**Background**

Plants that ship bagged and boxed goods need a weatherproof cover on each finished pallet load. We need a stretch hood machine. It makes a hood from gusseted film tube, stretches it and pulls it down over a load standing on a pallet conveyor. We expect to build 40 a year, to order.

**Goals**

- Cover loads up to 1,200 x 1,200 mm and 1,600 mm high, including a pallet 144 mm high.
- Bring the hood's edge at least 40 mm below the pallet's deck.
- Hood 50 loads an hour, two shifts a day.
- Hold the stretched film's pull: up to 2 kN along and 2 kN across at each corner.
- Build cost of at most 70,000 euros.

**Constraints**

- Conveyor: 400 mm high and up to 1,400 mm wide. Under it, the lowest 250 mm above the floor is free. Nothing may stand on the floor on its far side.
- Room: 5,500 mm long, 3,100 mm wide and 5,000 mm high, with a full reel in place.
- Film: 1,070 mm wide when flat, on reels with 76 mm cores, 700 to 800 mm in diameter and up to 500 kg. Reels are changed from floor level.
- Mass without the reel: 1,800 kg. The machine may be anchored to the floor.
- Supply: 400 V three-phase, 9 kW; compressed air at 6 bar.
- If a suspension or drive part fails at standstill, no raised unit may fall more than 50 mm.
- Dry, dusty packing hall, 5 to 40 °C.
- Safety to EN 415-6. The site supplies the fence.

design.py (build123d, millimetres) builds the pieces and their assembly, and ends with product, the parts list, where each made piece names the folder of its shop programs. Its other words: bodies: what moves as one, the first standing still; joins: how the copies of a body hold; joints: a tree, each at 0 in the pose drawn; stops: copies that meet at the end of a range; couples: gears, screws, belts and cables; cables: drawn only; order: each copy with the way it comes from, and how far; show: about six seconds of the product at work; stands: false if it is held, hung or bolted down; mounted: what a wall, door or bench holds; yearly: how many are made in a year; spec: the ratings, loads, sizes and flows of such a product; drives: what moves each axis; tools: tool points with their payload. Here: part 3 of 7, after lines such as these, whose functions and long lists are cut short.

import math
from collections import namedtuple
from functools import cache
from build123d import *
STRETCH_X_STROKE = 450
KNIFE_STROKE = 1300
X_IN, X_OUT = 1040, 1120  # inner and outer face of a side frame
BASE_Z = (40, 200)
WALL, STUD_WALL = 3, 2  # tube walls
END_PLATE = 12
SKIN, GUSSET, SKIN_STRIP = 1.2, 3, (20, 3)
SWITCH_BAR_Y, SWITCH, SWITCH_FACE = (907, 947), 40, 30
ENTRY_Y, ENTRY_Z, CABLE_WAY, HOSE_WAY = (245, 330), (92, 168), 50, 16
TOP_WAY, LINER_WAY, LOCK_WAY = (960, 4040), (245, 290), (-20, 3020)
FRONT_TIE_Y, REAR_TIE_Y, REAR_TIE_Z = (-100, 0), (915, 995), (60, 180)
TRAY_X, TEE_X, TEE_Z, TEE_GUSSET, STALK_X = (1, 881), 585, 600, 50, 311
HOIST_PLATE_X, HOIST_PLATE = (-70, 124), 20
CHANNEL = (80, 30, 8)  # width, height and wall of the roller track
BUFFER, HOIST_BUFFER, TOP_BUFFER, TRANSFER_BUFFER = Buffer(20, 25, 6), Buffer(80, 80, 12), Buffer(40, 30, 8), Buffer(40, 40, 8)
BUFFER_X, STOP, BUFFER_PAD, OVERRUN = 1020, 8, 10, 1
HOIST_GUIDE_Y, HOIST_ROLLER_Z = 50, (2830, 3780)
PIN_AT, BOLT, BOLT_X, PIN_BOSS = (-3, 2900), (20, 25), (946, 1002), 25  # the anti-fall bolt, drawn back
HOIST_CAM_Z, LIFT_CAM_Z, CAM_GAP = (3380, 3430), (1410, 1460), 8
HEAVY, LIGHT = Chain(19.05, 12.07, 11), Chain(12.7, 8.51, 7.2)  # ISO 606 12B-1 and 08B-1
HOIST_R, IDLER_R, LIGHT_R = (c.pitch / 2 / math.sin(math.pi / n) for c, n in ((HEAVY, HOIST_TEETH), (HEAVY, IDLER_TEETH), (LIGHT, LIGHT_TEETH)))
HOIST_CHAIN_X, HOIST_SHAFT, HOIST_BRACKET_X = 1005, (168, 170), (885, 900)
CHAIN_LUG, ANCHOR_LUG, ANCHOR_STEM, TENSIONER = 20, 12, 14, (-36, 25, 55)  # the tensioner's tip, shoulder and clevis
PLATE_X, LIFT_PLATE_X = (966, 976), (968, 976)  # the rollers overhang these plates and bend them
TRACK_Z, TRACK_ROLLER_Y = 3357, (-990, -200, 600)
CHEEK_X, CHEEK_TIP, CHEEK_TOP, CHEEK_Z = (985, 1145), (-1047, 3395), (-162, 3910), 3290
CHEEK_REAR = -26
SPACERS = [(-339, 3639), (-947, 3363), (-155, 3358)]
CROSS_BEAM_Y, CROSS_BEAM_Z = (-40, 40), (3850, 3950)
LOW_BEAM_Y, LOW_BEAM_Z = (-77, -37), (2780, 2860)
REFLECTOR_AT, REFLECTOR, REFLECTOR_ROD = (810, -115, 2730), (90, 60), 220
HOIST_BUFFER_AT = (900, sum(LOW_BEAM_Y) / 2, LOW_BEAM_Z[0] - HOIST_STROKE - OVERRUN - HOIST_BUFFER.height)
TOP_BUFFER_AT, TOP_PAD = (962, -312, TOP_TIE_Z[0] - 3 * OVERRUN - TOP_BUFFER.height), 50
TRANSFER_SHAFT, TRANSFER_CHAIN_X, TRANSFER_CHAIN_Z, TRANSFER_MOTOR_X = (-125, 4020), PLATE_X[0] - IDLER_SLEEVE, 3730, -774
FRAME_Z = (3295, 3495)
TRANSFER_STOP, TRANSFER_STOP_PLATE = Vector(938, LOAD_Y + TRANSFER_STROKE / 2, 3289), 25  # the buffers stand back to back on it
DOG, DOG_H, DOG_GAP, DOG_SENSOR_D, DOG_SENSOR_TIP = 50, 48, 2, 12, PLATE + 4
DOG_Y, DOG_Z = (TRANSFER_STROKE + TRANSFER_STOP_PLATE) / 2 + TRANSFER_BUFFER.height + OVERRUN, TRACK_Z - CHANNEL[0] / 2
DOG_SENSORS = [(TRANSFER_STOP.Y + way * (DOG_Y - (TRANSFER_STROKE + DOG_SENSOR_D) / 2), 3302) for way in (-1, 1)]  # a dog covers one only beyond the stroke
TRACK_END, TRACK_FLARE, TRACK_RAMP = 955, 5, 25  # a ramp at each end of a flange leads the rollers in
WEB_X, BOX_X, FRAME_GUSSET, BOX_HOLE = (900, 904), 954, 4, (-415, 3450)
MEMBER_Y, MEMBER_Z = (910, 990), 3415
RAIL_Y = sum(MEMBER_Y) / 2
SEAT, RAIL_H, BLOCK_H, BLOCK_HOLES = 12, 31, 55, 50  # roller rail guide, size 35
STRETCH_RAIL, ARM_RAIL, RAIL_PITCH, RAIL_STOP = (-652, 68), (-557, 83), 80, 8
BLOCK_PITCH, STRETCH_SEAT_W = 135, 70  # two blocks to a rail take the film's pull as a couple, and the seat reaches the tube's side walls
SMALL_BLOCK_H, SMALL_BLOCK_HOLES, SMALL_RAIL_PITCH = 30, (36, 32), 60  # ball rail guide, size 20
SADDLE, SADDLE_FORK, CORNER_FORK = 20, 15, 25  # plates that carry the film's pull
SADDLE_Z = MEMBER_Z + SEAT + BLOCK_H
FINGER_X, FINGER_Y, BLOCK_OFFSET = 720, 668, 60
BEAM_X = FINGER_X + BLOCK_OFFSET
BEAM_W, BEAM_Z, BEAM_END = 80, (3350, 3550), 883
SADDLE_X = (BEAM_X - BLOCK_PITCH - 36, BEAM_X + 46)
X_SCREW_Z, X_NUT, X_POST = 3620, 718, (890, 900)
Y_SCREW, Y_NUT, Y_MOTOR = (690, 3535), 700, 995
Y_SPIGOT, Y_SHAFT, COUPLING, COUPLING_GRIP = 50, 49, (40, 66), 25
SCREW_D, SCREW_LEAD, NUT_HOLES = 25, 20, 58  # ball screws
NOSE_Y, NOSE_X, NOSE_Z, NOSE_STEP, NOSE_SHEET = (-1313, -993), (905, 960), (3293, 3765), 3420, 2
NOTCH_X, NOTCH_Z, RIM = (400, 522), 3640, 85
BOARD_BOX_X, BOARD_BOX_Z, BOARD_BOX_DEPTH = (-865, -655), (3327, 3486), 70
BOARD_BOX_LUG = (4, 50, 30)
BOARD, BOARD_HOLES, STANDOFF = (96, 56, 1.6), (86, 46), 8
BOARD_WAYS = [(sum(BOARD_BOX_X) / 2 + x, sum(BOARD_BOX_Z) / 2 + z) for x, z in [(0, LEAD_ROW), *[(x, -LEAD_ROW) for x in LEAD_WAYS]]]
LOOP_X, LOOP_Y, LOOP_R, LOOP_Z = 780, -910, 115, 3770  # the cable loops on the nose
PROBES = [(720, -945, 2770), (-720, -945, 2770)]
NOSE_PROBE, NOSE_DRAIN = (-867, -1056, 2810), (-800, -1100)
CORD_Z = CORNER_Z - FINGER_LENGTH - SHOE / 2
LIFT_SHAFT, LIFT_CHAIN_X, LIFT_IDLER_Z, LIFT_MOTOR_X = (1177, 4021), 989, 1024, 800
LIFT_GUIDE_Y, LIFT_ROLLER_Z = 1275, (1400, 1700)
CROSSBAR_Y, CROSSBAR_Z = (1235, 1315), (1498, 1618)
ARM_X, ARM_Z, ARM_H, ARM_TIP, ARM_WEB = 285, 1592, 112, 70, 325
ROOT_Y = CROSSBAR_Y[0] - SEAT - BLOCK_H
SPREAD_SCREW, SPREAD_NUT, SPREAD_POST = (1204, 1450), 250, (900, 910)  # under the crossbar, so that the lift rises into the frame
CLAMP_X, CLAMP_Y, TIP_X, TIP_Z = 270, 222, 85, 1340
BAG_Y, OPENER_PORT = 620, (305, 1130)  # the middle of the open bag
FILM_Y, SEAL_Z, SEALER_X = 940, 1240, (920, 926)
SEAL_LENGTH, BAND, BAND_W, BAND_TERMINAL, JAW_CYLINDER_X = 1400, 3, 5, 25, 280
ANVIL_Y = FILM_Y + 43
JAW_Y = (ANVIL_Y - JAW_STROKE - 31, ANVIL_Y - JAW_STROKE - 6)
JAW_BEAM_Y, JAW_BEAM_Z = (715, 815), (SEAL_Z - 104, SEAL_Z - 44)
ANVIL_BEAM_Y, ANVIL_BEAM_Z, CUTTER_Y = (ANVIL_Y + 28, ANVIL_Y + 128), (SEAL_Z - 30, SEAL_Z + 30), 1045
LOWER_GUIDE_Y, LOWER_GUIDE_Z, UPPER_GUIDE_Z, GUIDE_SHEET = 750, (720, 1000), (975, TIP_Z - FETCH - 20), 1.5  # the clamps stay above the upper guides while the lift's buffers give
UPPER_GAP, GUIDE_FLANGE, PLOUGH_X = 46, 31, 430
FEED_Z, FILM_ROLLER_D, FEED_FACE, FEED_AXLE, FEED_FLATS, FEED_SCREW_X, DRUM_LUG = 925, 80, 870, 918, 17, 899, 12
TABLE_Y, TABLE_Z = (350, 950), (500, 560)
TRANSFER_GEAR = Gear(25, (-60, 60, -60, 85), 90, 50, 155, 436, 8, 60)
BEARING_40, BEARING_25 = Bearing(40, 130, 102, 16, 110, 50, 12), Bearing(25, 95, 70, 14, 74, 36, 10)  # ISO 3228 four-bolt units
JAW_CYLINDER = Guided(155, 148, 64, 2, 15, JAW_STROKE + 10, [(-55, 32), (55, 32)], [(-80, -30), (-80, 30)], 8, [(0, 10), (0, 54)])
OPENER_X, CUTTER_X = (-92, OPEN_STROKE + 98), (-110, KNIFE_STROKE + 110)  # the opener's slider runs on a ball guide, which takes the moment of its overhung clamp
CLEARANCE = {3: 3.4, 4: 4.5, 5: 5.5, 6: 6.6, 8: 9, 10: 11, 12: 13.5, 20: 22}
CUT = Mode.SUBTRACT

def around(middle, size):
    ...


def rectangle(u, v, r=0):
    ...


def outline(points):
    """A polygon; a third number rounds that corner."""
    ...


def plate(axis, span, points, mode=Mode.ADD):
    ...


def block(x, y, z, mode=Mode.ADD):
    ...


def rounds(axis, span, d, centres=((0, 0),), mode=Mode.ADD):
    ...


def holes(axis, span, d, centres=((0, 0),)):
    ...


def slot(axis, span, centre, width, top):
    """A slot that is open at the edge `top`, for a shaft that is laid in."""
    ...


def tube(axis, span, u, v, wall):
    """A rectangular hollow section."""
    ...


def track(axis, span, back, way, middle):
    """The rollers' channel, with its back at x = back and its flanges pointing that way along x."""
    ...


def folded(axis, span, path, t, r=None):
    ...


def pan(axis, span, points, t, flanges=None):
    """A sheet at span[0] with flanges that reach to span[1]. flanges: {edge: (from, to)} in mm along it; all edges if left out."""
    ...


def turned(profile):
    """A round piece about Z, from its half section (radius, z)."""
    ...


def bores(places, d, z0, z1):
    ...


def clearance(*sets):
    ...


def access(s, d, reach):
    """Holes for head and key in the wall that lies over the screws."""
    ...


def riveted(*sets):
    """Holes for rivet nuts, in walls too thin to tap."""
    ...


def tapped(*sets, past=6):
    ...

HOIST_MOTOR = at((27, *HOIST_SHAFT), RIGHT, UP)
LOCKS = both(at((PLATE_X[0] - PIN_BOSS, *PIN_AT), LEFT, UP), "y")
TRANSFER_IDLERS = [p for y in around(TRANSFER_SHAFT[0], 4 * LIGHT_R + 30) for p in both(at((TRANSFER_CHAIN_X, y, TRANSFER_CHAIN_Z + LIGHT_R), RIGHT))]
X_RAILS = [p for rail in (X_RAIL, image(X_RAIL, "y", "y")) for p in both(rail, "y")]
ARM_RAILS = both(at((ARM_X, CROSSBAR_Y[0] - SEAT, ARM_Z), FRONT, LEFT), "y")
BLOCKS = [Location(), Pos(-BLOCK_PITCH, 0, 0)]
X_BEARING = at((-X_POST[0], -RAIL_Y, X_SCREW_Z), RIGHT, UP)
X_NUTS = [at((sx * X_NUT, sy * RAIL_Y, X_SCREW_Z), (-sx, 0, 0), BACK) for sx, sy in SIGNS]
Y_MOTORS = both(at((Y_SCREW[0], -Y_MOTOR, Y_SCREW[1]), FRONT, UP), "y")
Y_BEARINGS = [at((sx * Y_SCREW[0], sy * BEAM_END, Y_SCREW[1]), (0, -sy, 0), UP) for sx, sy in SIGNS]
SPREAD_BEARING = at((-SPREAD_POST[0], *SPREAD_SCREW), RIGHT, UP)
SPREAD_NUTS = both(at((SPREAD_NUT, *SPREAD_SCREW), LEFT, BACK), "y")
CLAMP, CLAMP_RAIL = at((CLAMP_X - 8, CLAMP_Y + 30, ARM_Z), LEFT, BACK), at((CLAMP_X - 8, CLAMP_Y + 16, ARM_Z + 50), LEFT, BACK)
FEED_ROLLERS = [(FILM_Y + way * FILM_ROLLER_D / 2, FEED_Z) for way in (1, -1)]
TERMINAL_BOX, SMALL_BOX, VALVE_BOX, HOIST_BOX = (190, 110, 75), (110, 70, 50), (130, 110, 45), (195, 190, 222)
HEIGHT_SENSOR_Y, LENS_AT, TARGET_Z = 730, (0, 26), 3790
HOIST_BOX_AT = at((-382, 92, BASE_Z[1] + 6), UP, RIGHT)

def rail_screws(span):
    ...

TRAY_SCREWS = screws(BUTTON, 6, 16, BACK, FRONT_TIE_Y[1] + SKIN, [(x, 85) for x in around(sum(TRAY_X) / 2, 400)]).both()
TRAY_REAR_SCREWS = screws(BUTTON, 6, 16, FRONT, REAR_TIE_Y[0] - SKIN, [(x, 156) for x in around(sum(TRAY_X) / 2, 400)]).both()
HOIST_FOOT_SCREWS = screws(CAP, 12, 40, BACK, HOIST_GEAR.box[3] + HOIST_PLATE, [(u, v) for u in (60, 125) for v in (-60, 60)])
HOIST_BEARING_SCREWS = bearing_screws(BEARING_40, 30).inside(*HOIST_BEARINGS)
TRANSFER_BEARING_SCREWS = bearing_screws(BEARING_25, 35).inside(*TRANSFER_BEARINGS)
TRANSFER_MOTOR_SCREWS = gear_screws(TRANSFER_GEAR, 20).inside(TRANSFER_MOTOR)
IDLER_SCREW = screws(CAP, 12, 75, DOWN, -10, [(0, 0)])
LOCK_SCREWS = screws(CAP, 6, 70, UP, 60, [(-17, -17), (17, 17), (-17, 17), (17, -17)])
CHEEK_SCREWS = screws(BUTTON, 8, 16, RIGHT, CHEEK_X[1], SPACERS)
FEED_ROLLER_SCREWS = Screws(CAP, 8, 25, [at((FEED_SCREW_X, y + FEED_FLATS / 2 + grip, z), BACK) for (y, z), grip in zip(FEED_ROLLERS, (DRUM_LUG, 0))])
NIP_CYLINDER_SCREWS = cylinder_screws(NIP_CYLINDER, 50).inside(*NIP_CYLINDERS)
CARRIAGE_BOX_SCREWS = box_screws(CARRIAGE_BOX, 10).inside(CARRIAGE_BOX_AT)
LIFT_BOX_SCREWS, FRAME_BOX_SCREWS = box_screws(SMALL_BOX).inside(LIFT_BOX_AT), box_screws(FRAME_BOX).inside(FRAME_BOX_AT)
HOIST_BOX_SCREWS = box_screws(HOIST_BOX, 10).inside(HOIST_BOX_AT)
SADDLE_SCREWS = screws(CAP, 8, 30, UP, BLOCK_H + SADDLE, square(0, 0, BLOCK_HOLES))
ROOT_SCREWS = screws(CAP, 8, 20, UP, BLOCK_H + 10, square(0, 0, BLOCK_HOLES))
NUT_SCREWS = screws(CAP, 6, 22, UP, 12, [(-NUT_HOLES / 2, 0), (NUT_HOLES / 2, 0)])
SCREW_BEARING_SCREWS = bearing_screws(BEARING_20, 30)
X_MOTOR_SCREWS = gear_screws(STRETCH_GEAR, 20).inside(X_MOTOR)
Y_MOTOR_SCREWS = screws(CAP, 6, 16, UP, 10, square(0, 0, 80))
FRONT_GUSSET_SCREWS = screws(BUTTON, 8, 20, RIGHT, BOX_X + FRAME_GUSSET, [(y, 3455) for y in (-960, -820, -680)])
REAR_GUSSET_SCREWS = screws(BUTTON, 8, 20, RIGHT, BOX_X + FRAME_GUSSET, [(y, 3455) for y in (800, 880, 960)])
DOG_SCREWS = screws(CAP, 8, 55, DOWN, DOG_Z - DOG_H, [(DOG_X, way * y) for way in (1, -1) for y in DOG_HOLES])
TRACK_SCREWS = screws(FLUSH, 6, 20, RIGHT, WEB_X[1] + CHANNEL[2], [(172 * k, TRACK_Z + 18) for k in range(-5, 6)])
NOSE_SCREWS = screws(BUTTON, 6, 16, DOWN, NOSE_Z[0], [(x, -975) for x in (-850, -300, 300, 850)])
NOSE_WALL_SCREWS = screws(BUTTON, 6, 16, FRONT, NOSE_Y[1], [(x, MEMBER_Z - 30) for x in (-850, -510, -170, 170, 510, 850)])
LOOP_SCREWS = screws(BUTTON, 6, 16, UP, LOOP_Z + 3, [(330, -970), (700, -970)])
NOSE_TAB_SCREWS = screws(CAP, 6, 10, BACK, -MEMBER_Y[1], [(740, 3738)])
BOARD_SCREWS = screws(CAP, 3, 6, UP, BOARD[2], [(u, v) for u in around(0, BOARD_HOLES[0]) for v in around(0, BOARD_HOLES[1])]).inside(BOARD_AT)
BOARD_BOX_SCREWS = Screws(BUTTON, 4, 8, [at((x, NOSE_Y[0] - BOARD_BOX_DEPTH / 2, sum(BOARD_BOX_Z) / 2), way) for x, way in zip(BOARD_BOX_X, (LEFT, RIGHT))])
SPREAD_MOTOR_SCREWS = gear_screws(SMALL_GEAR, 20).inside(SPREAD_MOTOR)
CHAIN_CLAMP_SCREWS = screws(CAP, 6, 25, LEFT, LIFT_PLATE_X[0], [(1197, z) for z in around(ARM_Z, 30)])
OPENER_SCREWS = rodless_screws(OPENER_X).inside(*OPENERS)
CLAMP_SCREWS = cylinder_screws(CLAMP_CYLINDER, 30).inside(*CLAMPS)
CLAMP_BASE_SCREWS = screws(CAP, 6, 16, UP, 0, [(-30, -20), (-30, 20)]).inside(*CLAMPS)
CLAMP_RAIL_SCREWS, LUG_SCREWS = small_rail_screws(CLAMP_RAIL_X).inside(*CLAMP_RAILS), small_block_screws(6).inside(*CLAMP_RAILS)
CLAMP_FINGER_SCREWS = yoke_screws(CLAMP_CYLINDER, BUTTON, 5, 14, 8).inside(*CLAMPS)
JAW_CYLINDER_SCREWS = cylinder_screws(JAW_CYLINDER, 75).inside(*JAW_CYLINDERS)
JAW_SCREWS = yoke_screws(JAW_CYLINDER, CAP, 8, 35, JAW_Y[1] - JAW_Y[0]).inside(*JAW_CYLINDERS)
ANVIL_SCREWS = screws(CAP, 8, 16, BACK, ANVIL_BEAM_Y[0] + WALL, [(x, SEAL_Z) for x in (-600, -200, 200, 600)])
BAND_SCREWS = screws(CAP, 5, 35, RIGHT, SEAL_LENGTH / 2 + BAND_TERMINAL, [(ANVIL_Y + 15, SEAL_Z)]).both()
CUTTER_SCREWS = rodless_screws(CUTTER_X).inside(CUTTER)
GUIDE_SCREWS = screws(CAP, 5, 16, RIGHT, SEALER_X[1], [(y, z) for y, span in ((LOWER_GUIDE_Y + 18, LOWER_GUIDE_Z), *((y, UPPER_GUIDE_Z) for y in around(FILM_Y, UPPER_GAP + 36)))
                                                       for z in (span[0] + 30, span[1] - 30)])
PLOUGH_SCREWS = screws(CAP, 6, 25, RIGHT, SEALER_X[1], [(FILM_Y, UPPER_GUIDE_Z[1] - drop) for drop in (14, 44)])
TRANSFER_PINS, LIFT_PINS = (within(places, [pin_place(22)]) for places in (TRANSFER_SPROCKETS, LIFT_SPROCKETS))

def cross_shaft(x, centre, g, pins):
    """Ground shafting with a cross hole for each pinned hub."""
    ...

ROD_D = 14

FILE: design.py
def make_hoist_motor_plate():
    """It covers the tie's whole height, so that the hoist's torque goes into the tube at its corners."""
    (x0, x1), foot = HOIST_PLATE_X, BASE_Z[0] + 6
    with BuildPart() as p:
        plate("y", (0, HOIST_PLATE), [(x0, foot), (x1, foot), (x1, 320, 10), (x0, 320, 10)])
        clearance(HOIST_FOOT_SCREWS.inside(HOIST_MOTOR))
    return p.part


def make_buffer_post():
    x, y, z = HOIST_BUFFER_AT
    with BuildPart() as p:
        tube("z", (BASE_Z[1], z - BUFFER_PAD), around(x, 70), around(y, 70), 3)
    return p.part


def buffer_pad(b, side):
    """It carries a buffer at its origin"""
    with BuildPart() as p:
        plate("z", (-BUFFER_PAD, 0), rectangle(around(0, side), around(0, side), 6))
        holes("z", (-BUFFER_PAD, 0), b.thread)
    return p.part


def make_buffer_cap():
    return buffer_pad(HOIST_BUFFER, HOIST_BUFFER.d)


def make_hoist_bearing_plate():
    """Its root covers the tie's whole height and is welded into the tube's corners. The whole drive lifts out of the two slots."""
    y, z = HOIST_SHAFT
    with BuildPart() as p:
        plate("x", HOIST_BRACKET_X, [(0, BASE_Z[0]), (y + 72, z - 72, 12), (y + 72, z + 72, 12), (y - 72, z + 72), (0, BASE_Z[1])])
        slot("x", HOIST_BRACKET_X, HOIST_SHAFT, 46, z + 72)
        tapped(HOIST_BEARING_SCREWS)
    return p.part

def make_box_shelf():
    x, y, _ = HOIST_BOX_AT.position
    with BuildPart() as p:
        plate("z", (BASE_Z[1], BASE_Z[1] + 6), rectangle(around(x, HOIST_BOX[0] + 60), (FRONT_TIE_Y[1] - 30, y + 38), 8))
        tapped(HOIST_BOX_SCREWS)
    return p.part


def make_tee_post():
    with BuildPart() as p:
        tube("z", (BASE_Z[1], TEE_Z - 30), around(TEE_X, 50), (-30, 0), 2)
    return p.part


def make_tee_bar():
    with BuildPart() as p:
        tube("x", (STALK_X - 25, TEE_X + 110), (-30, 0), (TEE_Z - 30, TEE_Z), 2)
    return p.part


def make_tee_gusset():
    """Its corner lies at the origin, between post and bar."""
    with BuildPart() as p:
        plate("y", around(0, 3), [(0, 0), (TEE_GUSSET, 0), (TEE_GUSSET, -8), (8, -TEE_GUSSET), (0, -TEE_GUSSET)])
    return p.part


def rod(length):
    with BuildPart() as p:
        rounds("z", (0, length), ROD_D)
    return p.part


def make_sensor_stalk():
    return rod(215)


def make_bag_tray():
    """One of two halves; the tail of a long bag lies in them."""
    with BuildPart() as p:
        folded("x", TRAY_X, [(FRONT_TIE_Y[1], 110), (FRONT_TIE_Y[1], 50), (560, 50), (REAR_TIE_Y[0], 130), (REAR_TIE_Y[0], REAR_TIE_Z[1] - 5)], SKIN)
        for end in TRAY_X:  # room for the hoist motor's plate, whichever side it lies on
            block(around(end, 2 * HOIST_PLATE_X[1] + 10), (0, HOIST_PLATE + 6), BASE_Z, CUT)
        clearance(TRAY_SCREWS, TRAY_REAR_SCREWS)
    return p.part


# ================================================================ sealer
def make_sealer_cheek():
    """The sealer's side plate."""
    front, rear, low, high = JAW_BEAM_Y[0] - 8, ANVIL_BEAM_Y[1] + 8, JAW_BEAM_Z[1] + 8, ANVIL_BEAM_Z[1] + 8
    edge = [(1015, 380), (1015, 1110, 20), (rear, low - 10), (rear, high, 8), (ANVIL_BEAM_Y[0] - 8, high, 8), (JAW_BEAM_Y[1] + 8, low), (front, low, 8),
            (front, JAW_BEAM_Z[0] - 16), (745, 1010), (745, 715), (845, 600), (845, 380)]
    with BuildPart() as p:
        plate("x", SEALER_X, [(REAR_TIE_Y[0] + 6, REAR_TIE_Z[1]), (REAR_TIE_Y[1] - 6, REAR_TIE_Z[1]), *edge])
        plate("x", SEALER_X, [(885, 620, 15), (970, 620, 15), (970, 850, 15), (810, 850, 15), (810, 720, 15)], CUT)
        clearance(GUIDE_SCREWS, PLOUGH_SCREWS)
        tapped(NIP_CYLINDER_SCREWS)
    return p.part


def make_drum_lug():
    y = FEED_ROLLERS[0][0] + FEED_FLATS / 2
    with BuildPart() as p:
        plate("y", (y, y + DRUM_LUG), [(SEALER_X[0], FEED_Z - 25), (SEALER_X[0], FEED_Z + 25), (FEED_SCREW_X - 19, FEED_Z + 16, 6), (FEED_SCREW_X - 19, FEED_Z - 16, 6)])
        clearance(FEED_ROLLER_SCREWS)
    return p.part


def make_jaw_beam():
    with BuildPart() as p:
        tube("x", around(0, 2 * SEALER_X[0]), JAW_BEAM_Y, JAW_BEAM_Z, 4)
    return p.part


def make_jaw_seat():
    with BuildPart() as p:
        plate("z", (JAW_BEAM_Z[1], JAW_BEAM_Z[1] + SEAT), rectangle(around(JAW_CYLINDER_X, JAW_CYLINDER.width), around(sum(JAW_BEAM_Y) / 2, 80), 5))
        tapped(JAW_CYLINDER_SCREWS)
    return p.part


def make_knife_seat():
    x = CUTTER_X[1] - KNIFE_STROKE / 2 - 15
    with BuildPart() as p:
        plate("z", (ANVIL_BEAM_Z[0] - SEAT, ANVIL_BEAM_Z[0]), rectangle(around(x, 40), around(CUTTER_Y, 56), 5))
        tapped(CUTTER_SCREWS)
    return p.part


def make_anvil_beam():
    with BuildPart() as p:
        tube("x", around(0, 2 * SEALER_X[0]), ANVIL_BEAM_Y, ANVIL_BEAM_Z, WALL)
        clearance(ANVIL_SCREWS)
        access(ANVIL_SCREWS, 16, 100)
    return p.part


def make_heater_bar():
    with BuildPart() as p:
        block(around(0, SEAL_LENGTH), (ANVIL_Y + BAND, ANVIL_BEAM_Y[0]), around(SEAL_Z, 20))
        tapped(ANVIL_SCREWS, BAND_SCREWS)
    return p.part


def make_seal_jaw():
    with BuildPart() as p:
        block(around(0, SEAL_LENGTH - 20), JAW_Y, around(SEAL_Z, 70))
        clearance(JAW_SCREWS)
    return p.part


BLADE, BLADE_POINT, BLADE_RAKE, BLADE_BEVEL = 3, (32, 135), 70, 20


def blade_blank():
    half, tip = BLADE_POINT
    with BuildPart() as p:
        plate("z", (0, BLADE), [(-half, -32, 5), (half, -32, 5), (half, tip - BLADE_RAKE), (0, tip), (-half, tip - BLADE_RAKE)])
        holes("z", (0, BLADE), CLEARANCE[6], [(0, -20), (0, 20)])
    return p.part


def make_blade():
    """A spear point that cuts both ways, drawn from the slider's middle with its underside on Z = 0"""
    half, tip = BLADE_POINT
    with BuildPart() as p:
        add(blade_blank())
        for way in (-1, 1):
            edge = Vector(-way * half, BLADE_RAKE).normalized()
            wedge = outline([(0, 0), (BLADE / math.tan(math.radians(BLADE_BEVEL)), way * BLADE), (0, way * BLADE)])
            extrude(Plane((0, tip, 0), x_dir=(-way * edge.Y, way * edge.X, 0), z_dir=edge) * wedge, 100, both=True, mode=CUT)
    return p.part


def film_guide(y, z):
    with BuildPart() as p:
        pan("y", (y, y + GUIDE_FLANGE), rectangle(around(0, 2 * SEALER_X[0]), z), GUIDE_SHEET)
        clearance(GUIDE_SCREWS.both())
    return p.part


def make_lower_film_guide():
    """The bag's tail slides down it, clear of the nip."""
    return film_guide(LOWER_GUIDE_Y, LOWER_GUIDE_Z)


def make_upper_film_guide():
    """The cut end stands 63 above the two, held by the braked nip, until the clamps come down for it."""
    return film_guide(FILM_Y + UPPER_GAP / 2, UPPER_GUIDE_Z)


PLOUGH = [(1, -110), (20, -20), (20, 0), (-20, 0), (-20, -20), (-1, -110)]  # from the top of the guides


def make_gusset_plough():
    """It stays in the gusset below the cut, and parts the two folds far enough for the clamps' inner fingers"""
    with BuildPart() as p:
        plate("x", (PLOUGH_X, SEALER_X[0]), [(FILM_Y + y, UPPER_GUIDE_Z[1] + z) for y, z in PLOUGH])
        tapped(PLOUGH_SCREWS)
    return p.part


def make_table_arm():
    with BuildPart() as p:
        tube("y", TABLE_Y, (SEALER_X[0] - 40, SEALER_X[0]), TABLE_Z, 2.5)
    return p.part


def make_table_bar():
    with BuildPart() as p:
        tube("x", around(0, 2 * SEALER_X[0] - 80), (0, 40), (TABLE_Z[1] - 40, TABLE_Z[1] - 10), 2)
    return p.part


def make_table_sheet():
    """The bag slides over it."""
    top = TABLE_Z[1] - 8
    with BuildPart() as p:
        folded("x", around(0, 2 * SEALER_X[0] - 80), [(0, top - 40), (0, top), (170, top), (170, top - 40)][::-1], SKIN)
    return p.part


# ================================================================ film lift
def make_crossbar():
    with BuildPart() as p:
        tube("x", around(0, 2 * LIFT_PLATE_X[0]), CROSSBAR_Y, CROSSBAR_Z, 3)
        riveted(LIFT_BOX_SCREWS)
    return p.part


def make_lift_plate():
    low, high = LIFT_ROLLER_Z
    with BuildPart() as p:
        plate("x", LIFT_PLATE_X, [(1240, low - 35, 12), (1322, low - 35, 12), (1322, high + 35, 12), (1240, high + 35, 12), (1180, ARM_Z + 40), (1180, ARM_Z - 40)])
        holes("x", LIFT_PLATE_X, 20.5, [(LIFT_GUIDE_Y, z) for z in LIFT_ROLLER_Z])
        clearance(CHAIN_CLAMP_SCREWS)
    return p.part


CHAIN_PLAY, CHAIN_PIN = 0.3, 17  # the groove clears the plates and the pins of an ISO 606 08B-1 chain, and the comb alone holds it
CLAMP_GROOVE = (LIFT_SHAFT[0] + LIGHT_R - 6 - CHAIN_PLAY, LIFT_SHAFT[0] + LIGHT_R + 7.5 + CHAIN_PLAY)
CLAMP_GROOVE_X = LIFT_CHAIN_X - CHAIN_PIN / 2 - CHAIN_PLAY
COMB_X, COMB_TEETH = around(LIFT_CHAIN_X, 6), 4


def make_chain_clamp():
    """The rear run of the lift chain lies in its groove, and the comb on its step"""
    with BuildPart() as p:
        block((LIFT_PLATE_X[1], LIFT_PLATE_X[1] + 25), (1186, 1236), around(ARM_Z, 60))
        block((CLAMP_GROOVE_X, LIFT_PLATE_X[1] + 25), CLAMP_GROOVE, around(ARM_Z, 60), CUT)
        block((COMB_X[0], LIFT_PLATE_X[1] + 25), (1186, CLAMP_GROOVE[0]), around(ARM_Z, 60), CUT)
        clearance(CHAIN_CLAMP_SCREWS)
    return p.part


def make_chain_comb():
    """Its teeth stand between the chain's rollers, as a sprocket's do"""
    line = LIFT_SHAFT[0] + LIGHT_R
    with BuildPart() as p:
        plate("x", COMB_X, rectangle((1186, line + 3.6), around(ARM_Z, COMB_TEETH * LIGHT.pitch)))
        for k in range(COMB_TEETH + 1):
            z, r = ARM_Z + (k - COMB_TEETH / 2) * LIGHT.pitch, LIGHT.roller / 2 + 0.1
            holes("x", COMB_X, 2 * r, [(line, z)])
            plate("x", COMB_X, rectangle((line, line + r), around(z, 2 * r)), CUT)
        tapped(CHAIN_CLAMP_SCREWS)
    return p.part


def make_lift_cam():
    """It works the film lift's overtravel switches"""
    y = SWITCH_BAR_Y[1] + CAM_GAP + 3
    with BuildPart() as p:
        folded("z", LIFT_CAM_Z, [(-LIFT_PLATE_X[0], 1245), (-LIFT_PLATE_X[0], y), (15 - X_IN, y)], 3)
    return p.part


def rail_seat(span, width):
    """It is drilled from its rail after welding, and the rail is shimmed true on it."""
    with BuildPart() as p:
        block(span, around(0, width), (-SEAT, 0))
        tapped(rail_screws(span))
    return p.part


def make_rail_seat():
    return rail_seat(ARM_RAIL, 40)


def make_stretch_rail_seat():
    return rail_seat(STRETCH_RAIL, STRETCH_SEAT_W)


def make_rail_stop():
    """One at each end of a seat keeps the blocks on their rail"""
    with BuildPart() as p:
        plate("x", around(0, RAIL_STOP), [(-20, -SEAT), (20, -SEAT), (20, RAIL_H, 5), (-20, RAIL_H, 5)])
    return p.part


def rail_stops(span):
    return [Pos(span[0] - RAIL_STOP / 2, 0, 0), Pos(span[1] + RAIL_STOP / 2, 0, 0)]


def spread_post():
    y, z = SPREAD_SCREW
    return [(CROSSBAR_Y[1] - 8, CROSSBAR_Z[0]), (y - 40, CROSSBAR_Z[0], 8), (y - 40, z - 40, 8), (y + 40, z - 40), (CROSSBAR_Y[1] - 8, CROSSBAR_Z[0] - 15)]


def make_spread_motor_post():
    with BuildPart() as p:
        plate("x", SPREAD_POST, spread_post())
        holes("x", SPREAD_POST, 32, [SPREAD_SCREW])
        clearance(SPREAD_MOTOR_SCREWS)
    return p.part


def make_spread_bearing_post():
    x = (-SPREAD_POST[1], -SPREAD_POST[0])
    with BuildPart() as p:
        plate("x", x, spread_post())
        holes("x", x, 24, [SPREAD_SCREW])
        tapped(SCREW_BEARING_SCREWS.inside(SPREAD_BEARING))
    return p.part


def make_arm_root():
    z = SPREAD_SCREW[1]
    with BuildPart() as p:
        plate("y", (ROOT_Y - 10, ROOT_Y), [(ARM_X - 50, ARM_Z + 62, 6), (ARM_X - 50, z + 45, 6), (SPREAD_NUT, z + 45), (SPREAD_NUT, z - 25), (SPREAD_NUT + 25, z - 25, 6), (ARM_X + 55, ARM_Z - 62), (ARM_X + 55, ARM_Z + 62, 6)])
        clearance(ROOT_SCREWS.inside(ARM_RAILS[0]))
    return p.part


def make_arm_fork():
    (y, z), x = SPREAD_SCREW, (SPREAD_NUT, SPREAD_NUT + 10)
    with BuildPart() as p:
        plate("x", x, [(ROOT_Y, z - 20), (y + 39, z - 20, 6), (y + 39, z + 40, 6), (ROOT_Y, z + 40)])
        slot("x", x, SPREAD_SCREW, SCREW_D + 3, z - 20)
        tapped(NUT_SCREWS.inside(SPREAD_NUTS[0]))
    return p.part


def make_opening_arm():
    (z0, z1), back = around(ARM_Z, ARM_H), ARM_WEB + 4
    with BuildPart() as p:
        folded("y", (ARM_TIP, ROOT_Y - 10), [(CLAMP_X + 10, z0), (back, z0), (back, z1), (CLAMP_X + 10, z1)], 4)
        clearance(OPENER_SCREWS)
        holes("z", (z0, z1), HOSE_WAY, [OPENER_PORT])
    return p.part


def make_arm_flag():
    with BuildPart() as p:
        plate("y", (ARM_TIP - 4, ARM_TIP), rectangle((CLAMP_X, ARM_WEB + 8), (ARM_Z - 58, ARM_Z + 100), 6))
        holes("y", (ARM_TIP - 4, ARM_TIP), 24, [(CLAMP_X + 30, ARM_Z)])
    return p.part


def make_clamp_seat():
    with BuildPart() as p:
        plate("x", (CLAMP_X, CLAMP_X + 10), rectangle(around(2 * BAG_Y - CLAMP_Y, 50), around(ARM_Z, 112)))
        tapped(CLAMP_BASE_SCREWS)
    return p.part


FIXED_FINGER_Y = CLAMP_Y + 67


def make_clamp_base():
    with BuildPart() as p:
        plate("x", (CLAMP_X - 8, CLAMP_X), [(CLAMP_Y - 30, ARM_Z - 35, 5), (FIXED_FINGER_Y, ARM_Z - 35), (FIXED_FINGER_Y, ARM_Z + 64, 5), (CLAMP_Y - 46, ARM_Z + 64, 5), (CLAMP_Y - 46, ARM_Z + 35)])
        clearance(CLAMP_BASE_SCREWS)
        tapped(CLAMP_SCREWS, CLAMP_RAIL_SCREWS)
    return p.part


def make_finger_lug():
    """It carries the moving finger on the rail's block"""
    x, end, z = CLAMP_X - 8 - SMALL_BLOCK_H, FIXED_FINGER_Y - 4, CLAMP_RAIL.position.Z
    with BuildPart() as p:
        plate("x", (x - 6, x), [(end, ARM_Z - 35), (end, z + 25, 5), (CLAMP_Y - 12, z + 25, 5), (CLAMP_Y - 12, z - 25, 5), (end - 40, z - 25), (end - 16, ARM_Z - 35)])
        clearance(LUG_SCREWS)
    return p.part


def crank(outer):
    """The outline of a clamp's finger, from its root at the arm down and inward to its tip."""
    inner = CLAMP_X - 38
    return [(inner, ARM_Z + 35, 4), (inner, 1485, 20), (TIP_X - 14, 1425, 40), (TIP_X - 14, TIP_Z, 6), (TIP_X + 14, TIP_Z, 6), (TIP_X + 14, 1405, 15), (outer, 1465, 40), (outer, ARM_Z + 35, 4)]


def make_fixed_finger():
    with BuildPart() as p:
        plate("y", (FIXED_FINGER_Y, FIXED_FINGER_Y + 8), crank(CLAMP_X))
        bores(CLAMP_FINGER_SCREWS.places[:1], 11, 0, 20)  # for the key
    return p.part


def make_moving_finger():
    with BuildPart() as p:
        plate("y", (FIXED_FINGER_Y - 12, FIXED_FINGER_Y - 4), crank(CLAMP_X - 10))
        clearance(CLAMP_FINGER_SCREWS)
    return p.part


def make_clamp_pad():
    with BuildPart() as p:
        plate("y", (0, 2), rectangle(around(TIP_X, 24), (TIP_Z + 3, TIP_Z + 45), 4))
    return p.part


# ================================================================ hoist carriage
def bolt_window():
    return rectangle(around(PIN_AT[0], BOLT[0] + 0.5), around(PIN_AT[1], BOLT[1] + 0.5))


def make_carriage_plate():
    (y, z), low, pad, lobe = TRANSFER_SHAFT, LOW_BEAM_Z[0] - 8, TOP_BUFFER_AT[2] - BUFFER_PAD, TOP_BUFFER_AT[1] - TOP_PAD / 2
    with BuildPart() as p:
        plate("x", PLATE_X, [(-1035, 3305, 15), (-312, 3305, 100), (-145, 3215, 100), (-85, 2960, 100), (-85, low, 10), (150, low, 10), (150, 3100, 150), (330, 3305, 150), (790, 3305, 20), (790, 3830, 20), (140, 3880),
                             (55, CROSS_BEAM_Z[1] + 8), (y + 55, CROSS_BEAM_Z[1] + 8), (y + 55, z + 55, 12), (y - 55, z + 55, 12), (y - 55, pad), (lobe, pad), (lobe, 3808), (-1035, 3400, 15)])
        for window in ([(-590, 3400, 20), (-300, 3400, 20), (-300, 3580, 20)], [(-110, 3400, 25), (90, 3400, 25), (90, 3690, 25), (-110, 3690, 25)],
                       [(180, 3420, 20), (560, 3420, 20), (180, 3740, 20)], [(710, 3440, 20), (710, 3750, 20), (320, 3770, 20)]):
            plate("x", PLATE_X, window, CUT)
        plate("x", PLATE_X, bolt_window(), CUT)
        holes("x", PLATE_X, 110, [(-20, 3120)])
        holes("x", PLATE_X, HOSE_WAY, [LOCK_WAY])
        holes("x", PLATE_X, 20.5, [*((HOIST_GUIDE_Y, v) for v in HOIST_ROLLER_Z), *((u, TRACK_Z) for u in TRACK_ROLLER_Y)])
        holes("x", PLATE_X, 12.5, DOG_SENSORS)
        slot("x", PLATE_X, TRANSFER_SHAFT, 30, z + 55)
        holes("x", PLATE_X, 10, SPACERS)
        clearance(TRANSFER_BEARING_SCREWS, IDLER_SCREW.inside(*TRANSFER_IDLERS))
        holes("x", PLATE_X, 6, [tuple(p.position)[1:] for p in CARRIAGE_BOX_SCREWS.places])
    return p.part


def make_buffer_pad():
    return buffer_pad(TOP_BUFFER, TOP_PAD)


def make_hoist_cam():
    """It works the hoist's overtravel switches"""
    y = SWITCH_BAR_Y[0] - CAM_GAP
    with BuildPart() as p:
        folded("z", HOIST_CAM_Z, [(-PLATE_X[1], 750), (-PLATE_X[1], y), (15 - X_IN, y)], 3)
    return p.part


def make_carriage_rib():
    """The frame's weight and the chain twist the plate's nose, and this takes the twist"""
    with BuildPart() as p:
        tube("y", (-930, -60), (PLATE_X[1], PLATE_X[1] + 50), around(TRACK_Z + 53, 50), WALL)
    return p.part


def make_pin_boss():
    """One on each face of the plate guides the anti-fall bolt, so that the cylinder's rod carries none of the fall"""
    x = (PLATE_X[0] - PIN_BOSS, PLATE_X[0])
    with BuildPart() as p:
        plate("x", x, rectangle(around(PIN_AT[0], 60), around(PIN_AT[1], 60), 4))
        plate("x", x, bolt_window(), CUT)
        tapped(LOCK_SCREWS.inside(LOCKS[0]), past=PIN_BOSS)
    return p.part


def lock_bolt_blank():
    (heel, tip), (z0, z1) = BOLT_X, around(PIN_AT[1], BOLT[1])
    with BuildPart() as p:
        plate("y", around(PIN_AT[0], BOLT[0]), [(heel, z0), (tip, z0), (tip, z0 + 5), (tip - 14, z1), (heel, z1)])
    return p.part


def make_lock_bolt():
    """A chisel, flat below and sloped above like the rack's teeth"""
    with BuildPart() as p:
        add(lock_bolt_blank())
        holes("x", (BOLT_X[0], BOLT_X[0] + 24), 10, [PIN_AT])
    return p.part


def make_transfer_stop():
    """It carries a buffer on each face. The track's ramp passes through its notch when the frame is run in"""
    (x, y, z), r = TRANSFER_STOP, TRANSFER_BUFFER.d / 2
    span, (notch_x, notch_z) = around(y, TRANSFER_STOP_PLATE), (WEB_X[1] + TRACK_RAMP + 2, 2 * TRACK_Z - MEMBER_Z - 2)
    with BuildPart() as p:
        plate("y", span, [(PLATE_X[0], z - r), (PLATE_X[0], z + r), (notch_x, z + r, 3), (notch_x, notch_z, 3), (x - r, notch_z, 3), (x - r, z - r, 10)])
        holes("y", span, TRANSFER_BUFFER.thread, [(x, z)])
    return p.part


def make_carriage_beam():
    with BuildPart() as p:
        tube("x", around(0, 2 * PLATE_X[0]), CROSS_BEAM_Y, CROSS_BEAM_Z, 3)
    return p.part


def make_carriage_tie():
    with BuildPart() as p:
        tube("x", around(0, 2 * PLATE_X[0]), LOW_BEAM_Y, LOW_BEAM_Z, 3)
    return p.part


def make_reflector_lug():
    x, y, _ = REFLECTOR_AT
    with BuildPart() as p:
        plate("z", (LOW_BEAM_Z[0] + 8, LOW_BEAM_Z[0] + 16), [(x - 15, LOW_BEAM_Y[0]), (x - 15, y - 15, 8), (x + 15, y - 15, 8), (x + 15, LOW_BEAM_Y[0])])
    return p.part


def make_reflector_rod():
    return rod(REFLECTOR_ROD)


def make_transfer_motor_plate():
    (y, z), face = TRANSFER_SHAFT, TRANSFER_MOTOR_X + TRANSFER_GEAR.width / 2
    with BuildPart() as p:
        plate("x", (face, face + 10), [(CROSS_BEAM_Y[1] - 8, CROSS_BEAM_Z[1]), (y + 70, z + 55, 12), (y - 55, z + 55, 12), (y - 55, CROSS_BEAM_Z[1], 12)])
        slot("x", (face, face + 10), TRANSFER_SHAFT, 30, z + 55)
        clearance(TRANSFER_MOTOR_SCREWS)
    return p.part


def make_transfer_shaft():
    return cross_shaft(around(0, 2 * (PLATE_X[1] + BEARING_25.height)), TRANSFER_SHAFT, TRANSFER_GEAR, TRANSFER_PINS)


def make_chain_lug():
    with BuildPart() as p:
        plate("z", (-CHAIN_LUG, 0), [(PLATE_X[1], -15), (HOIST_CHAIN_X + 18, -15, 8), (HOIST_CHAIN_X + 18, 25, 8), (PLATE_X[1], 25)])
        holes("z", (-CHAIN_LUG, 0), CLEARANCE[12], [(HOIST_CHAIN_X, 0)])
    return p.part


def make_cable_saddle():
    """The cables to the frame turn over it."""
    with BuildPart() as p:
        folded("x", (PLATE_X[1], X_IN - 5), [(-300, 3680), (-300, 3850), (-540, 3850), (-540, 3640)], 4, 100)
    return p.part


def make_sensor_target():
    """The height sensor's beam falls on it"""
    with BuildPart() as p:
        folded("y", (HEIGHT_SENSOR_Y - 40, HEIGHT_SENSOR_Y + 10), [(PLATE_X[1], TARGET_Z + 35), (PLATE_X[1], TARGET_Z), (X_IN - 12, TARGET_Z)], 3)
    return p.part


SPACER_LENGTH = CHEEK_X[1] - SKIN - PLATE_X[1]


def make_cheek_spacer():
    """M10 at one end, tapped M8 at the other."""
    n = SPACER_LENGTH
    with BuildPart() as p:
        turned([(0, -10), (4, -10), (5, -9), (5, -3), (3.8, -3), (3.8, 0), (10, 0), (10, n), (4, n), (4, n - 18), (3.4, n - 18), (3.4, n - 24), (0, n - 26)])
    return p.part


def make_far_cheek():
    with BuildPart() as p:
        pan("x", CHEEK_X[::-1], [(CHEEK_REAR, CHEEK_Z), (CHEEK_TIP[0], CHEEK_Z), CHEEK_TIP, CHEEK_TOP, (CHEEK_REAR, CHEEK_TOP[1])], SKIN, {0: (92, 2000), 1: None})
        clearance(CHEEK_SCREWS)
    return p.part


CHEEK_SLOPE = Pos(0, *CHEEK_TIP) * Rot(X=math.degrees(math.atan2(CHEEK_TOP[1] - CHEEK_TIP[1], CHEEK_TOP[0] - CHEEK_TIP[0])))


def make_cheek_top():
    """It closes the cheek's slope, with a notch for the hoist chain."""
    with BuildPart() as p:
        plate("z", (-SKIN, 0), rectangle((CHEEK_X[0], CHEEK_X[1] - SKIN), (0, 525)))
        plate("z", (-SKIN, 0), rectangle((CHEEK_X[0], HOIST_CHAIN_X + 28), (408, 478)), CUT)
    return p.part


# ================================================================ stretch frame
FRAME_SPAN = (-MEMBER_Y[1], MEMBER_Y[1])
GUSSET_X = (BOX_X, BOX_X + FRAME_GUSSET)


def make_frame_web():
    with BuildPart() as p:
        plate("x", WEB_X, rectangle(FRAME_SPAN, FRAME_Z))
        clearance(TRACK_SCREWS)
    return p.part


def make_frame_box():
    with BuildPart() as p:
        tube("y", FRAME_SPAN, (WEB_X[1], BOX_X), (MEMBER_Z, FRAME_Z[1]), 4)
        riveted(FRONT_GUSSET_SCREWS, REAR_GUSSET_SCREWS)
        holes("x", (BOX_X - 4, BOX_X), 20, [BOX_HOLE])
    return p.part


def make_frame_track():
    with BuildPart() as p:
        track("y", (-TRACK_END, TRACK_END), WEB_X[1], 1, TRACK_Z)
        tapped(DOG_SCREWS)
        with Locations(*TRACK_SCREWS.places):
            CounterSinkHole(CLEARANCE[6] / 2, 1.12 * 6, CHANNEL[2], 90)
    return p.part


def make_track_ramp():
    """Drawn for the upper flange; it leads in the roller that the frame takes up on each transfer"""
    face = TRACK_Z + CHANNEL[0] / 2 - CHANNEL[2]
    with BuildPart() as p:
        plate("x", (WEB_X[1], WEB_X[1] + TRACK_RAMP), [(TRACK_END, face), (FRAME_SPAN[1], face + TRACK_FLARE, 3), (FRAME_SPAN[1], MEMBER_Z), (TRACK_END, MEMBER_Z)])
    return p.part


def make_frame_dog():
    """One at each end of a track meets the carriage's buffer, and its side works the overtravel sensor"""
    side = PLATE_X[1] - DOG_SENSOR_TIP - DOG_GAP
    with BuildPart() as p:
        block((side - DOG, side), (DOG_Y, DOG_Y + DOG), (DOG_Z - DOG_H, DOG_Z))
        clearance(DOG_SCREWS)
    return p.part


def make_rear_member():
    with BuildPart() as p:
        tube("x", around(0, 2 * WEB_X[0]), MEMBER_Y, (FRAME_Z[0], MEMBER_Z), 3)
    return p.part


def make_front_member():
    with BuildPart() as p:
        tube("x", around(0, 2 * WEB_X[0]), (-MEMBER_Y[1], -MEMBER_Y[0]), (FRAME_Z[0], MEMBER_Z), 3)
        riveted(NOSE_SCREWS, NOSE_WALL_SCREWS)
    return p.part

def screw_post():
    return [(-MEMBER_Y[1] + 2, MEMBER_Z), (-MEMBER_Y[0], MEMBER_Z), (-MEMBER_Y[0] + 8, X_SCREW_Z - 50), (-MEMBER_Y[0] + 8, X_SCREW_Z + 45, 8), (-MEMBER_Y[1] + 2, X_SCREW_Z + 45, 4)]


def make_x_motor_post():
    with BuildPart() as p:
        plate("x", X_POST, screw_post())
        holes("x", X_POST, 38, [(-RAIL_Y, X_SCREW_Z)])
        clearance(X_MOTOR_SCREWS)
    return p.part


def make_x_bearing_post():
    x = (-X_POST[1], -X_POST[0])
    with BuildPart() as p:
        plate("x", x, screw_post())
        holes("x", x, 24, [(-RAIL_Y, X_SCREW_Z)])
        tapped(SCREW_BEARING_SCREWS.inside(X_BEARING))
    return p.part


def make_nose_wall():
    wall = (NOSE_Y[1], NOSE_Y[1] + 3)
    with BuildPart() as p:
        folded("x", around(0, 2 * WEB_X[0]), [(NOSE_Y[1] + 43, LOOP_Z), (NOSE_Y[1], LOOP_Z), (NOSE_Y[1], MEMBER_Z - 50)], 3)
        for way in (-1, 1):  # the motors of the beams travel in these
            plate("y", wall, rectangle(sorted((way * (Y_SCREW[0] - STRETCH_X_STROKE - 100), way * (Y_SCREW[0] + 60))), (Y_SCREW[1] - 60, Y_SCREW[1] + 72), 15), CUT)
        block((X_POST[0] - 130, WEB_X[0]), (NOSE_Y[1], 0), (X_SCREW_Z - 62, LOOP_Z), CUT)  # for the motor of the beams
        holes("y", wall, 20, [(x, 3660) for x in range(-600, 700, 200)])
        riveted(LOOP_SCREWS.both())
        clearance(NOSE_TAB_SCREWS.both(), NOSE_WALL_SCREWS)
    return p.part


def make_front_gusset():
    with BuildPart() as p:
        plate("x", GUSSET_X, [(FRAME_SPAN[0], NOSE_STEP), (-650, NOSE_STEP), (-650, FRAME_Z[1]), (-835, 3700), (-940, 3710), (-940, 3750), (FRAME_SPAN[0], 3750)])
        clearance(FRONT_GUSSET_SCREWS)
    return p.part


def make_rear_gusset():
    with BuildPart() as p:
        plate("x", GUSSET_X, [(770, NOSE_STEP), (1000, NOSE_STEP), (1150, 3650), (1150, 3750, 5), (1090, 3750), (770, FRAME_Z[1])])
        clearance(REAR_GUSSET_SCREWS)
    return p.part


ANCHOR_Y = (-980, 1135)  # the anchors stay clear of the idlers while the buffers give


def make_anchor_lug(hole=12):
    with BuildPart() as p:
        plate("y", around(0, ANCHOR_LUG), [(BOX_X, TRANSFER_CHAIN_Z - 40), (BOX_X, TRANSFER_CHAIN_Z + 18), (TRANSFER_CHAIN_X - 18, TRANSFER_CHAIN_Z + 18, 8), (TRANSFER_CHAIN_X - 18, TRANSFER_CHAIN_Z - 18, 8)])
        holes("y", around(0, ANCHOR_LUG), hole, [(TRANSFER_CHAIN_X, TRANSFER_CHAIN_Z)])
    return p.part


def make_tensioner_lug():
    return make_anchor_lug(CLEARANCE[12])


def make_probe_rod():
    return rod(FRAME_Z[0] - PROBES[0][2] - 30)


def make_nose_probe_rod():
    return rod(NOSE_Z[0] - NOSE_PROBE[2] - 30)


def make_frame_cord_post():
    """It stands just outside the stretched film, at the middle of the fender cord."""
    inner = FINGER_Y + 55
    with BuildPart() as p:
        plate("x", (-4, 4), [(MEMBER_Y[0], MEMBER_Z - 10), (inner + 60, MEMBER_Z - 10, 20), (inner, MEMBER_Z - 70, 20), (inner, CORD_Z - 8, 4), (inner + 24, CORD_Z - 8, 4), (inner + 30, 3200), (inner + 100, FRAME_Z[0] + 30, 30), (MEMBER_Y[0], FRAME_Z[0] + 30)])
    return p.part


def make_loop_post():
    with BuildPart() as p:
        block((210, 240), (NOSE_Y[1] - 8, NOSE_Y[1]), (3620, LOOP_Z + 90))
    return p.part


def make_loop_tray():
    (y0, y1), tip = around(LOOP_Y, 2 * LOOP_R), LOOP_X + LOOP_R
    with BuildPart() as p:
        plate("z", (LOOP_Z, LOOP_Z + 3), [(245, y0), (tip, y0, LOOP_R - 5), (tip, y1, LOOP_R - 5), (645, y1), (645, y1 - 60), (tip - 60, y1 - 60, 40), (tip - 60, y0 + 70, 40), (245, y0 + 70)])
        clearance(LOOP_SCREWS)
    return p.part


def make_loop_wall():
    (y0, y1), tip = around(LOOP_Y, 2 * LOOP_R), LOOP_X + LOOP_R
    with BuildPart() as p:
        folded("z", (LOOP_Z + 3, LOOP_Z + 58), [(245, y0), (tip, y0), (tip, y1), (645, y1)], 2, LOOP_R - 7)
    return p.part


# ================================================================ nose cover
def make_nose_front():
    (narrow, wide), (low, high), face = NOSE_X, NOSE_Z, (NOSE_Y[0], NOSE_Y[0] + NOSE_SHEET)
    half = [(narrow, low), (narrow, NOSE_STEP), (wide, NOSE_STEP), (wide, high), (NOTCH_X[1], high), (NOTCH_X[0], NOTCH_Z)]
    with BuildPart() as p:
        plate("y", face, half + [(-x, z) for x, z in half[::-1]])
        bores(BOARD_SCREWS.places, 4.2, -20, 0)
        holes("y", face, HOSE_WAY, BOARD_WAYS)  # one for each lead
    return p.part


NOSE_SPAN = (NOSE_Y[0] + NOSE_SHEET, NOSE_Y[1])


def make_nose_side():
    with BuildPart() as p:
        folded("y", NOSE_SPAN, [(NOSE_X[0], NOSE_Z[0]), (NOSE_X[0], NOSE_STEP), (NOSE_X[1], NOSE_STEP), (NOSE_X[1], NOSE_Z[1])], NOSE_SHEET)
    return p.part


def make_nose_floor():
    with BuildPart() as p:
        plate("z", (NOSE_Z[0], FRAME_Z[0]), rectangle(around(0, 2 * (NOSE_X[0] - NOSE_SHEET)), (NOSE_SPAN[0], -962)))
        clearance(NOSE_SCREWS)
        riveted(FRAME_BOX_SCREWS)
        holes("z", (NOSE_Z[0], FRAME_Z[0]), CABLE_WAY, [NOSE_DRAIN])  # cable way
    return p.part


def make_nose_lid():
    with BuildPart() as p:
        plate("z", (NOSE_Z[1] - NOSE_SHEET, NOSE_Z[1]), rectangle((NOSE_SHEET - NOSE_X[1], -NOTCH_X[1] - 3), (NOSE_SPAN[0] + RIM, NOSE_SPAN[1])))
    return p.part


def make_nose_rim():
    half = [(NOSE_X[1] - NOSE_SHEET, NOSE_Z[1]), (NOTCH_X[1], NOSE_Z[1]), (NOTCH_X[0], NOTCH_Z)]
    with BuildPart() as p:
        folded("y", (NOSE_SPAN[0], NOSE_SPAN[0] + RIM), half + [(-x, z) for x, z in half[::-1]], NOSE_SHEET)
    return p.part


def make_nose_tab():
    with BuildPart() as p:
        plate("y", (NOSE_Y[1] - 6, NOSE_Y[1]), rectangle((722, NOSE_X[1] - NOSE_SHEET), (3720, 3756)))
        tapped(NOSE_TAB_SCREWS)
    return p.part


def make_board_box():
    with BuildPart() as p:
        pan("y", (NOSE_Y[0] - BOARD_BOX_DEPTH, NOSE_Y[0]), rectangle(BOARD_BOX_X, BOARD_BOX_Z), SKIN)
        clearance(BOARD_BOX_SCREWS)
    return p.part


def make_board_box_lug():
    """One inside each end of the box takes its screw"""
    t, reach, height = BOARD_BOX_LUG
    x = (BOARD_BOX_X[0] + SKIN, BOARD_BOX_X[0] + SKIN + t)
    with BuildPart() as p:
        plate("x", x, rectangle((NOSE_Y[0] - reach, NOSE_Y[0]), around(sum(BOARD_BOX_Z) / 2, height)))
        tapped(BOARD_BOX_SCREWS)
    return p.part


def make_sensor_board():
    """It shares out 24 V to the frame's sensors and shows their signals"""
    with BuildPart() as p:
        plate("z", (0, BOARD[2]), rectangle(around(0, BOARD[0]), around(0, BOARD[1])))
        holes("z", (0, BOARD[2]), 3.2, [(u, v) for u in around(0, BOARD_HOLES[0]) for v in around(0, BOARD_HOLES[1])])
    return p.part


# ================================================================ stretch beams
def make_stretch_beam():
    with BuildPart() as p:
        tube("y", (-BEAM_END, BEAM_END), around(BEAM_X, BEAM_W), BEAM_Z, 3)
        holes("x", around(BEAM_X, BEAM_W), 40, [(y, BEAM_Z[0] + 70) for y in (-520, -260, 260, 520)])  # cable ways
    return p.part


def make_beam_end():
    (x, z), span, (inner, outer), (low, high) = Y_SCREW, (BEAM_END, BEAM_END + END_PLATE), SADDLE_X, (BEAM_Z[0] - 6, BEAM_Z[1] + 6)
    with BuildPart() as p:
        plate("y", span, [(inner, SADDLE_Z - 10, 8), (BEAM_X - 46, low), (outer, low, 6), (outer, high, 6), (x + 50, high), (x + 38, z + 38), (x - 38, z + 38, 8), (inner, SADDLE_Z + SADDLE)])
        slot("y", span, Y_SCREW, 24, z + 38)
        tapped(SCREW_BEARING_SCREWS.inside(Y_BEARINGS[0]))
    return p.part


def make_saddle():
    with BuildPart() as p:
        plate("z", (SADDLE_Z, SADDLE_Z + SADDLE), rectangle(SADDLE_X, (BEAM_END + END_PLATE, Y_MOTOR - 10)))
        clearance(SADDLE_SCREWS.inside(*BLOCKS).inside(X_RAILS[0]))
    return p.part


def make_saddle_fork():
    x = (X_NUT, X_NUT + SADDLE_FORK)
    with BuildPart() as p:
        plate("x", x, [(RAIL_Y - 50, SADDLE_Z + SADDLE), (RAIL_Y + 35, SADDLE_Z + SADDLE), (RAIL_Y + 35, X_SCREW_Z - 30), (RAIL_Y + 38, X_SCREW_Z - 20), (RAIL_Y + 38, X_SCREW_Z + 20, 4), (RAIL_Y - 40, X_SCREW_Z + 20, 4)])
        slot("x", x, (RAIL_Y, X_SCREW_Z), SCREW_D + 3, X_SCREW_Z + 20)
        tapped(NUT_SCREWS.inside(X_NUTS[0]), past=SADDLE_FORK)
    return p.part


def make_y_motor_plate(bore=Y_SPIGOT):
    (x, z), span = Y_SCREW, (-Y_MOTOR, 10 - Y_MOTOR)
    with BuildPart() as p:
        plate("y", span, rectangle(around(x, 104), around(z, 104), 8))
        holes("y", span, bore, [Y_SCREW])
        tapped(Y_MOTOR_SCREWS.inside(Y_MOTORS[0]))
    return p.part


def make_loop_mast():
    """It takes the moving end of the cable loop."""
    with BuildPart() as p:
        plate("y", (LOOP_Y + 80, LOOP_Y + 86), [(BEAM_X - 30, BEAM_Z[1]), (BEAM_X + 30, BEAM_Z[1]), (BEAM_X + 30, 3640, 20), (635, 3740, 10), (635, LOOP_Z + 55, 5), (595, LOOP_Z + 55, 5), (595, 3700, 20), (BEAM_X - 30, 3600, 20)])
    return p.part


def make_beam_cord_post():
    with BuildPart() as p:
        block((BEAM_X - BEAM_W / 2 - 8, BEAM_X - BEAM_W / 2), (-15, 15), (CORD_Z - 8, BEAM_Z[1] - 10))
    return p.part


def make_cord_stay():
    post, back, foot = BEAM_X - BEAM_W / 2, BEAM_X + BEAM_W / 2, CORD_Z + 10
    with BuildPart() as p:
        plate("y", around(0, 6), [(post, foot), (post + 45, foot, 10), (back + 20, foot + 95, 10), (back + 55, foot + 95, 10), (back + 55, foot + 125, 10), (back + 18, foot + 125),
                                  (back + 18, BEAM_Z[1] - 40, 6), (back, BEAM_Z[1] - 40), (back, foot + 120, 10), (post + 30, foot + 28, 10), (post, foot + 28)])
    return p.part
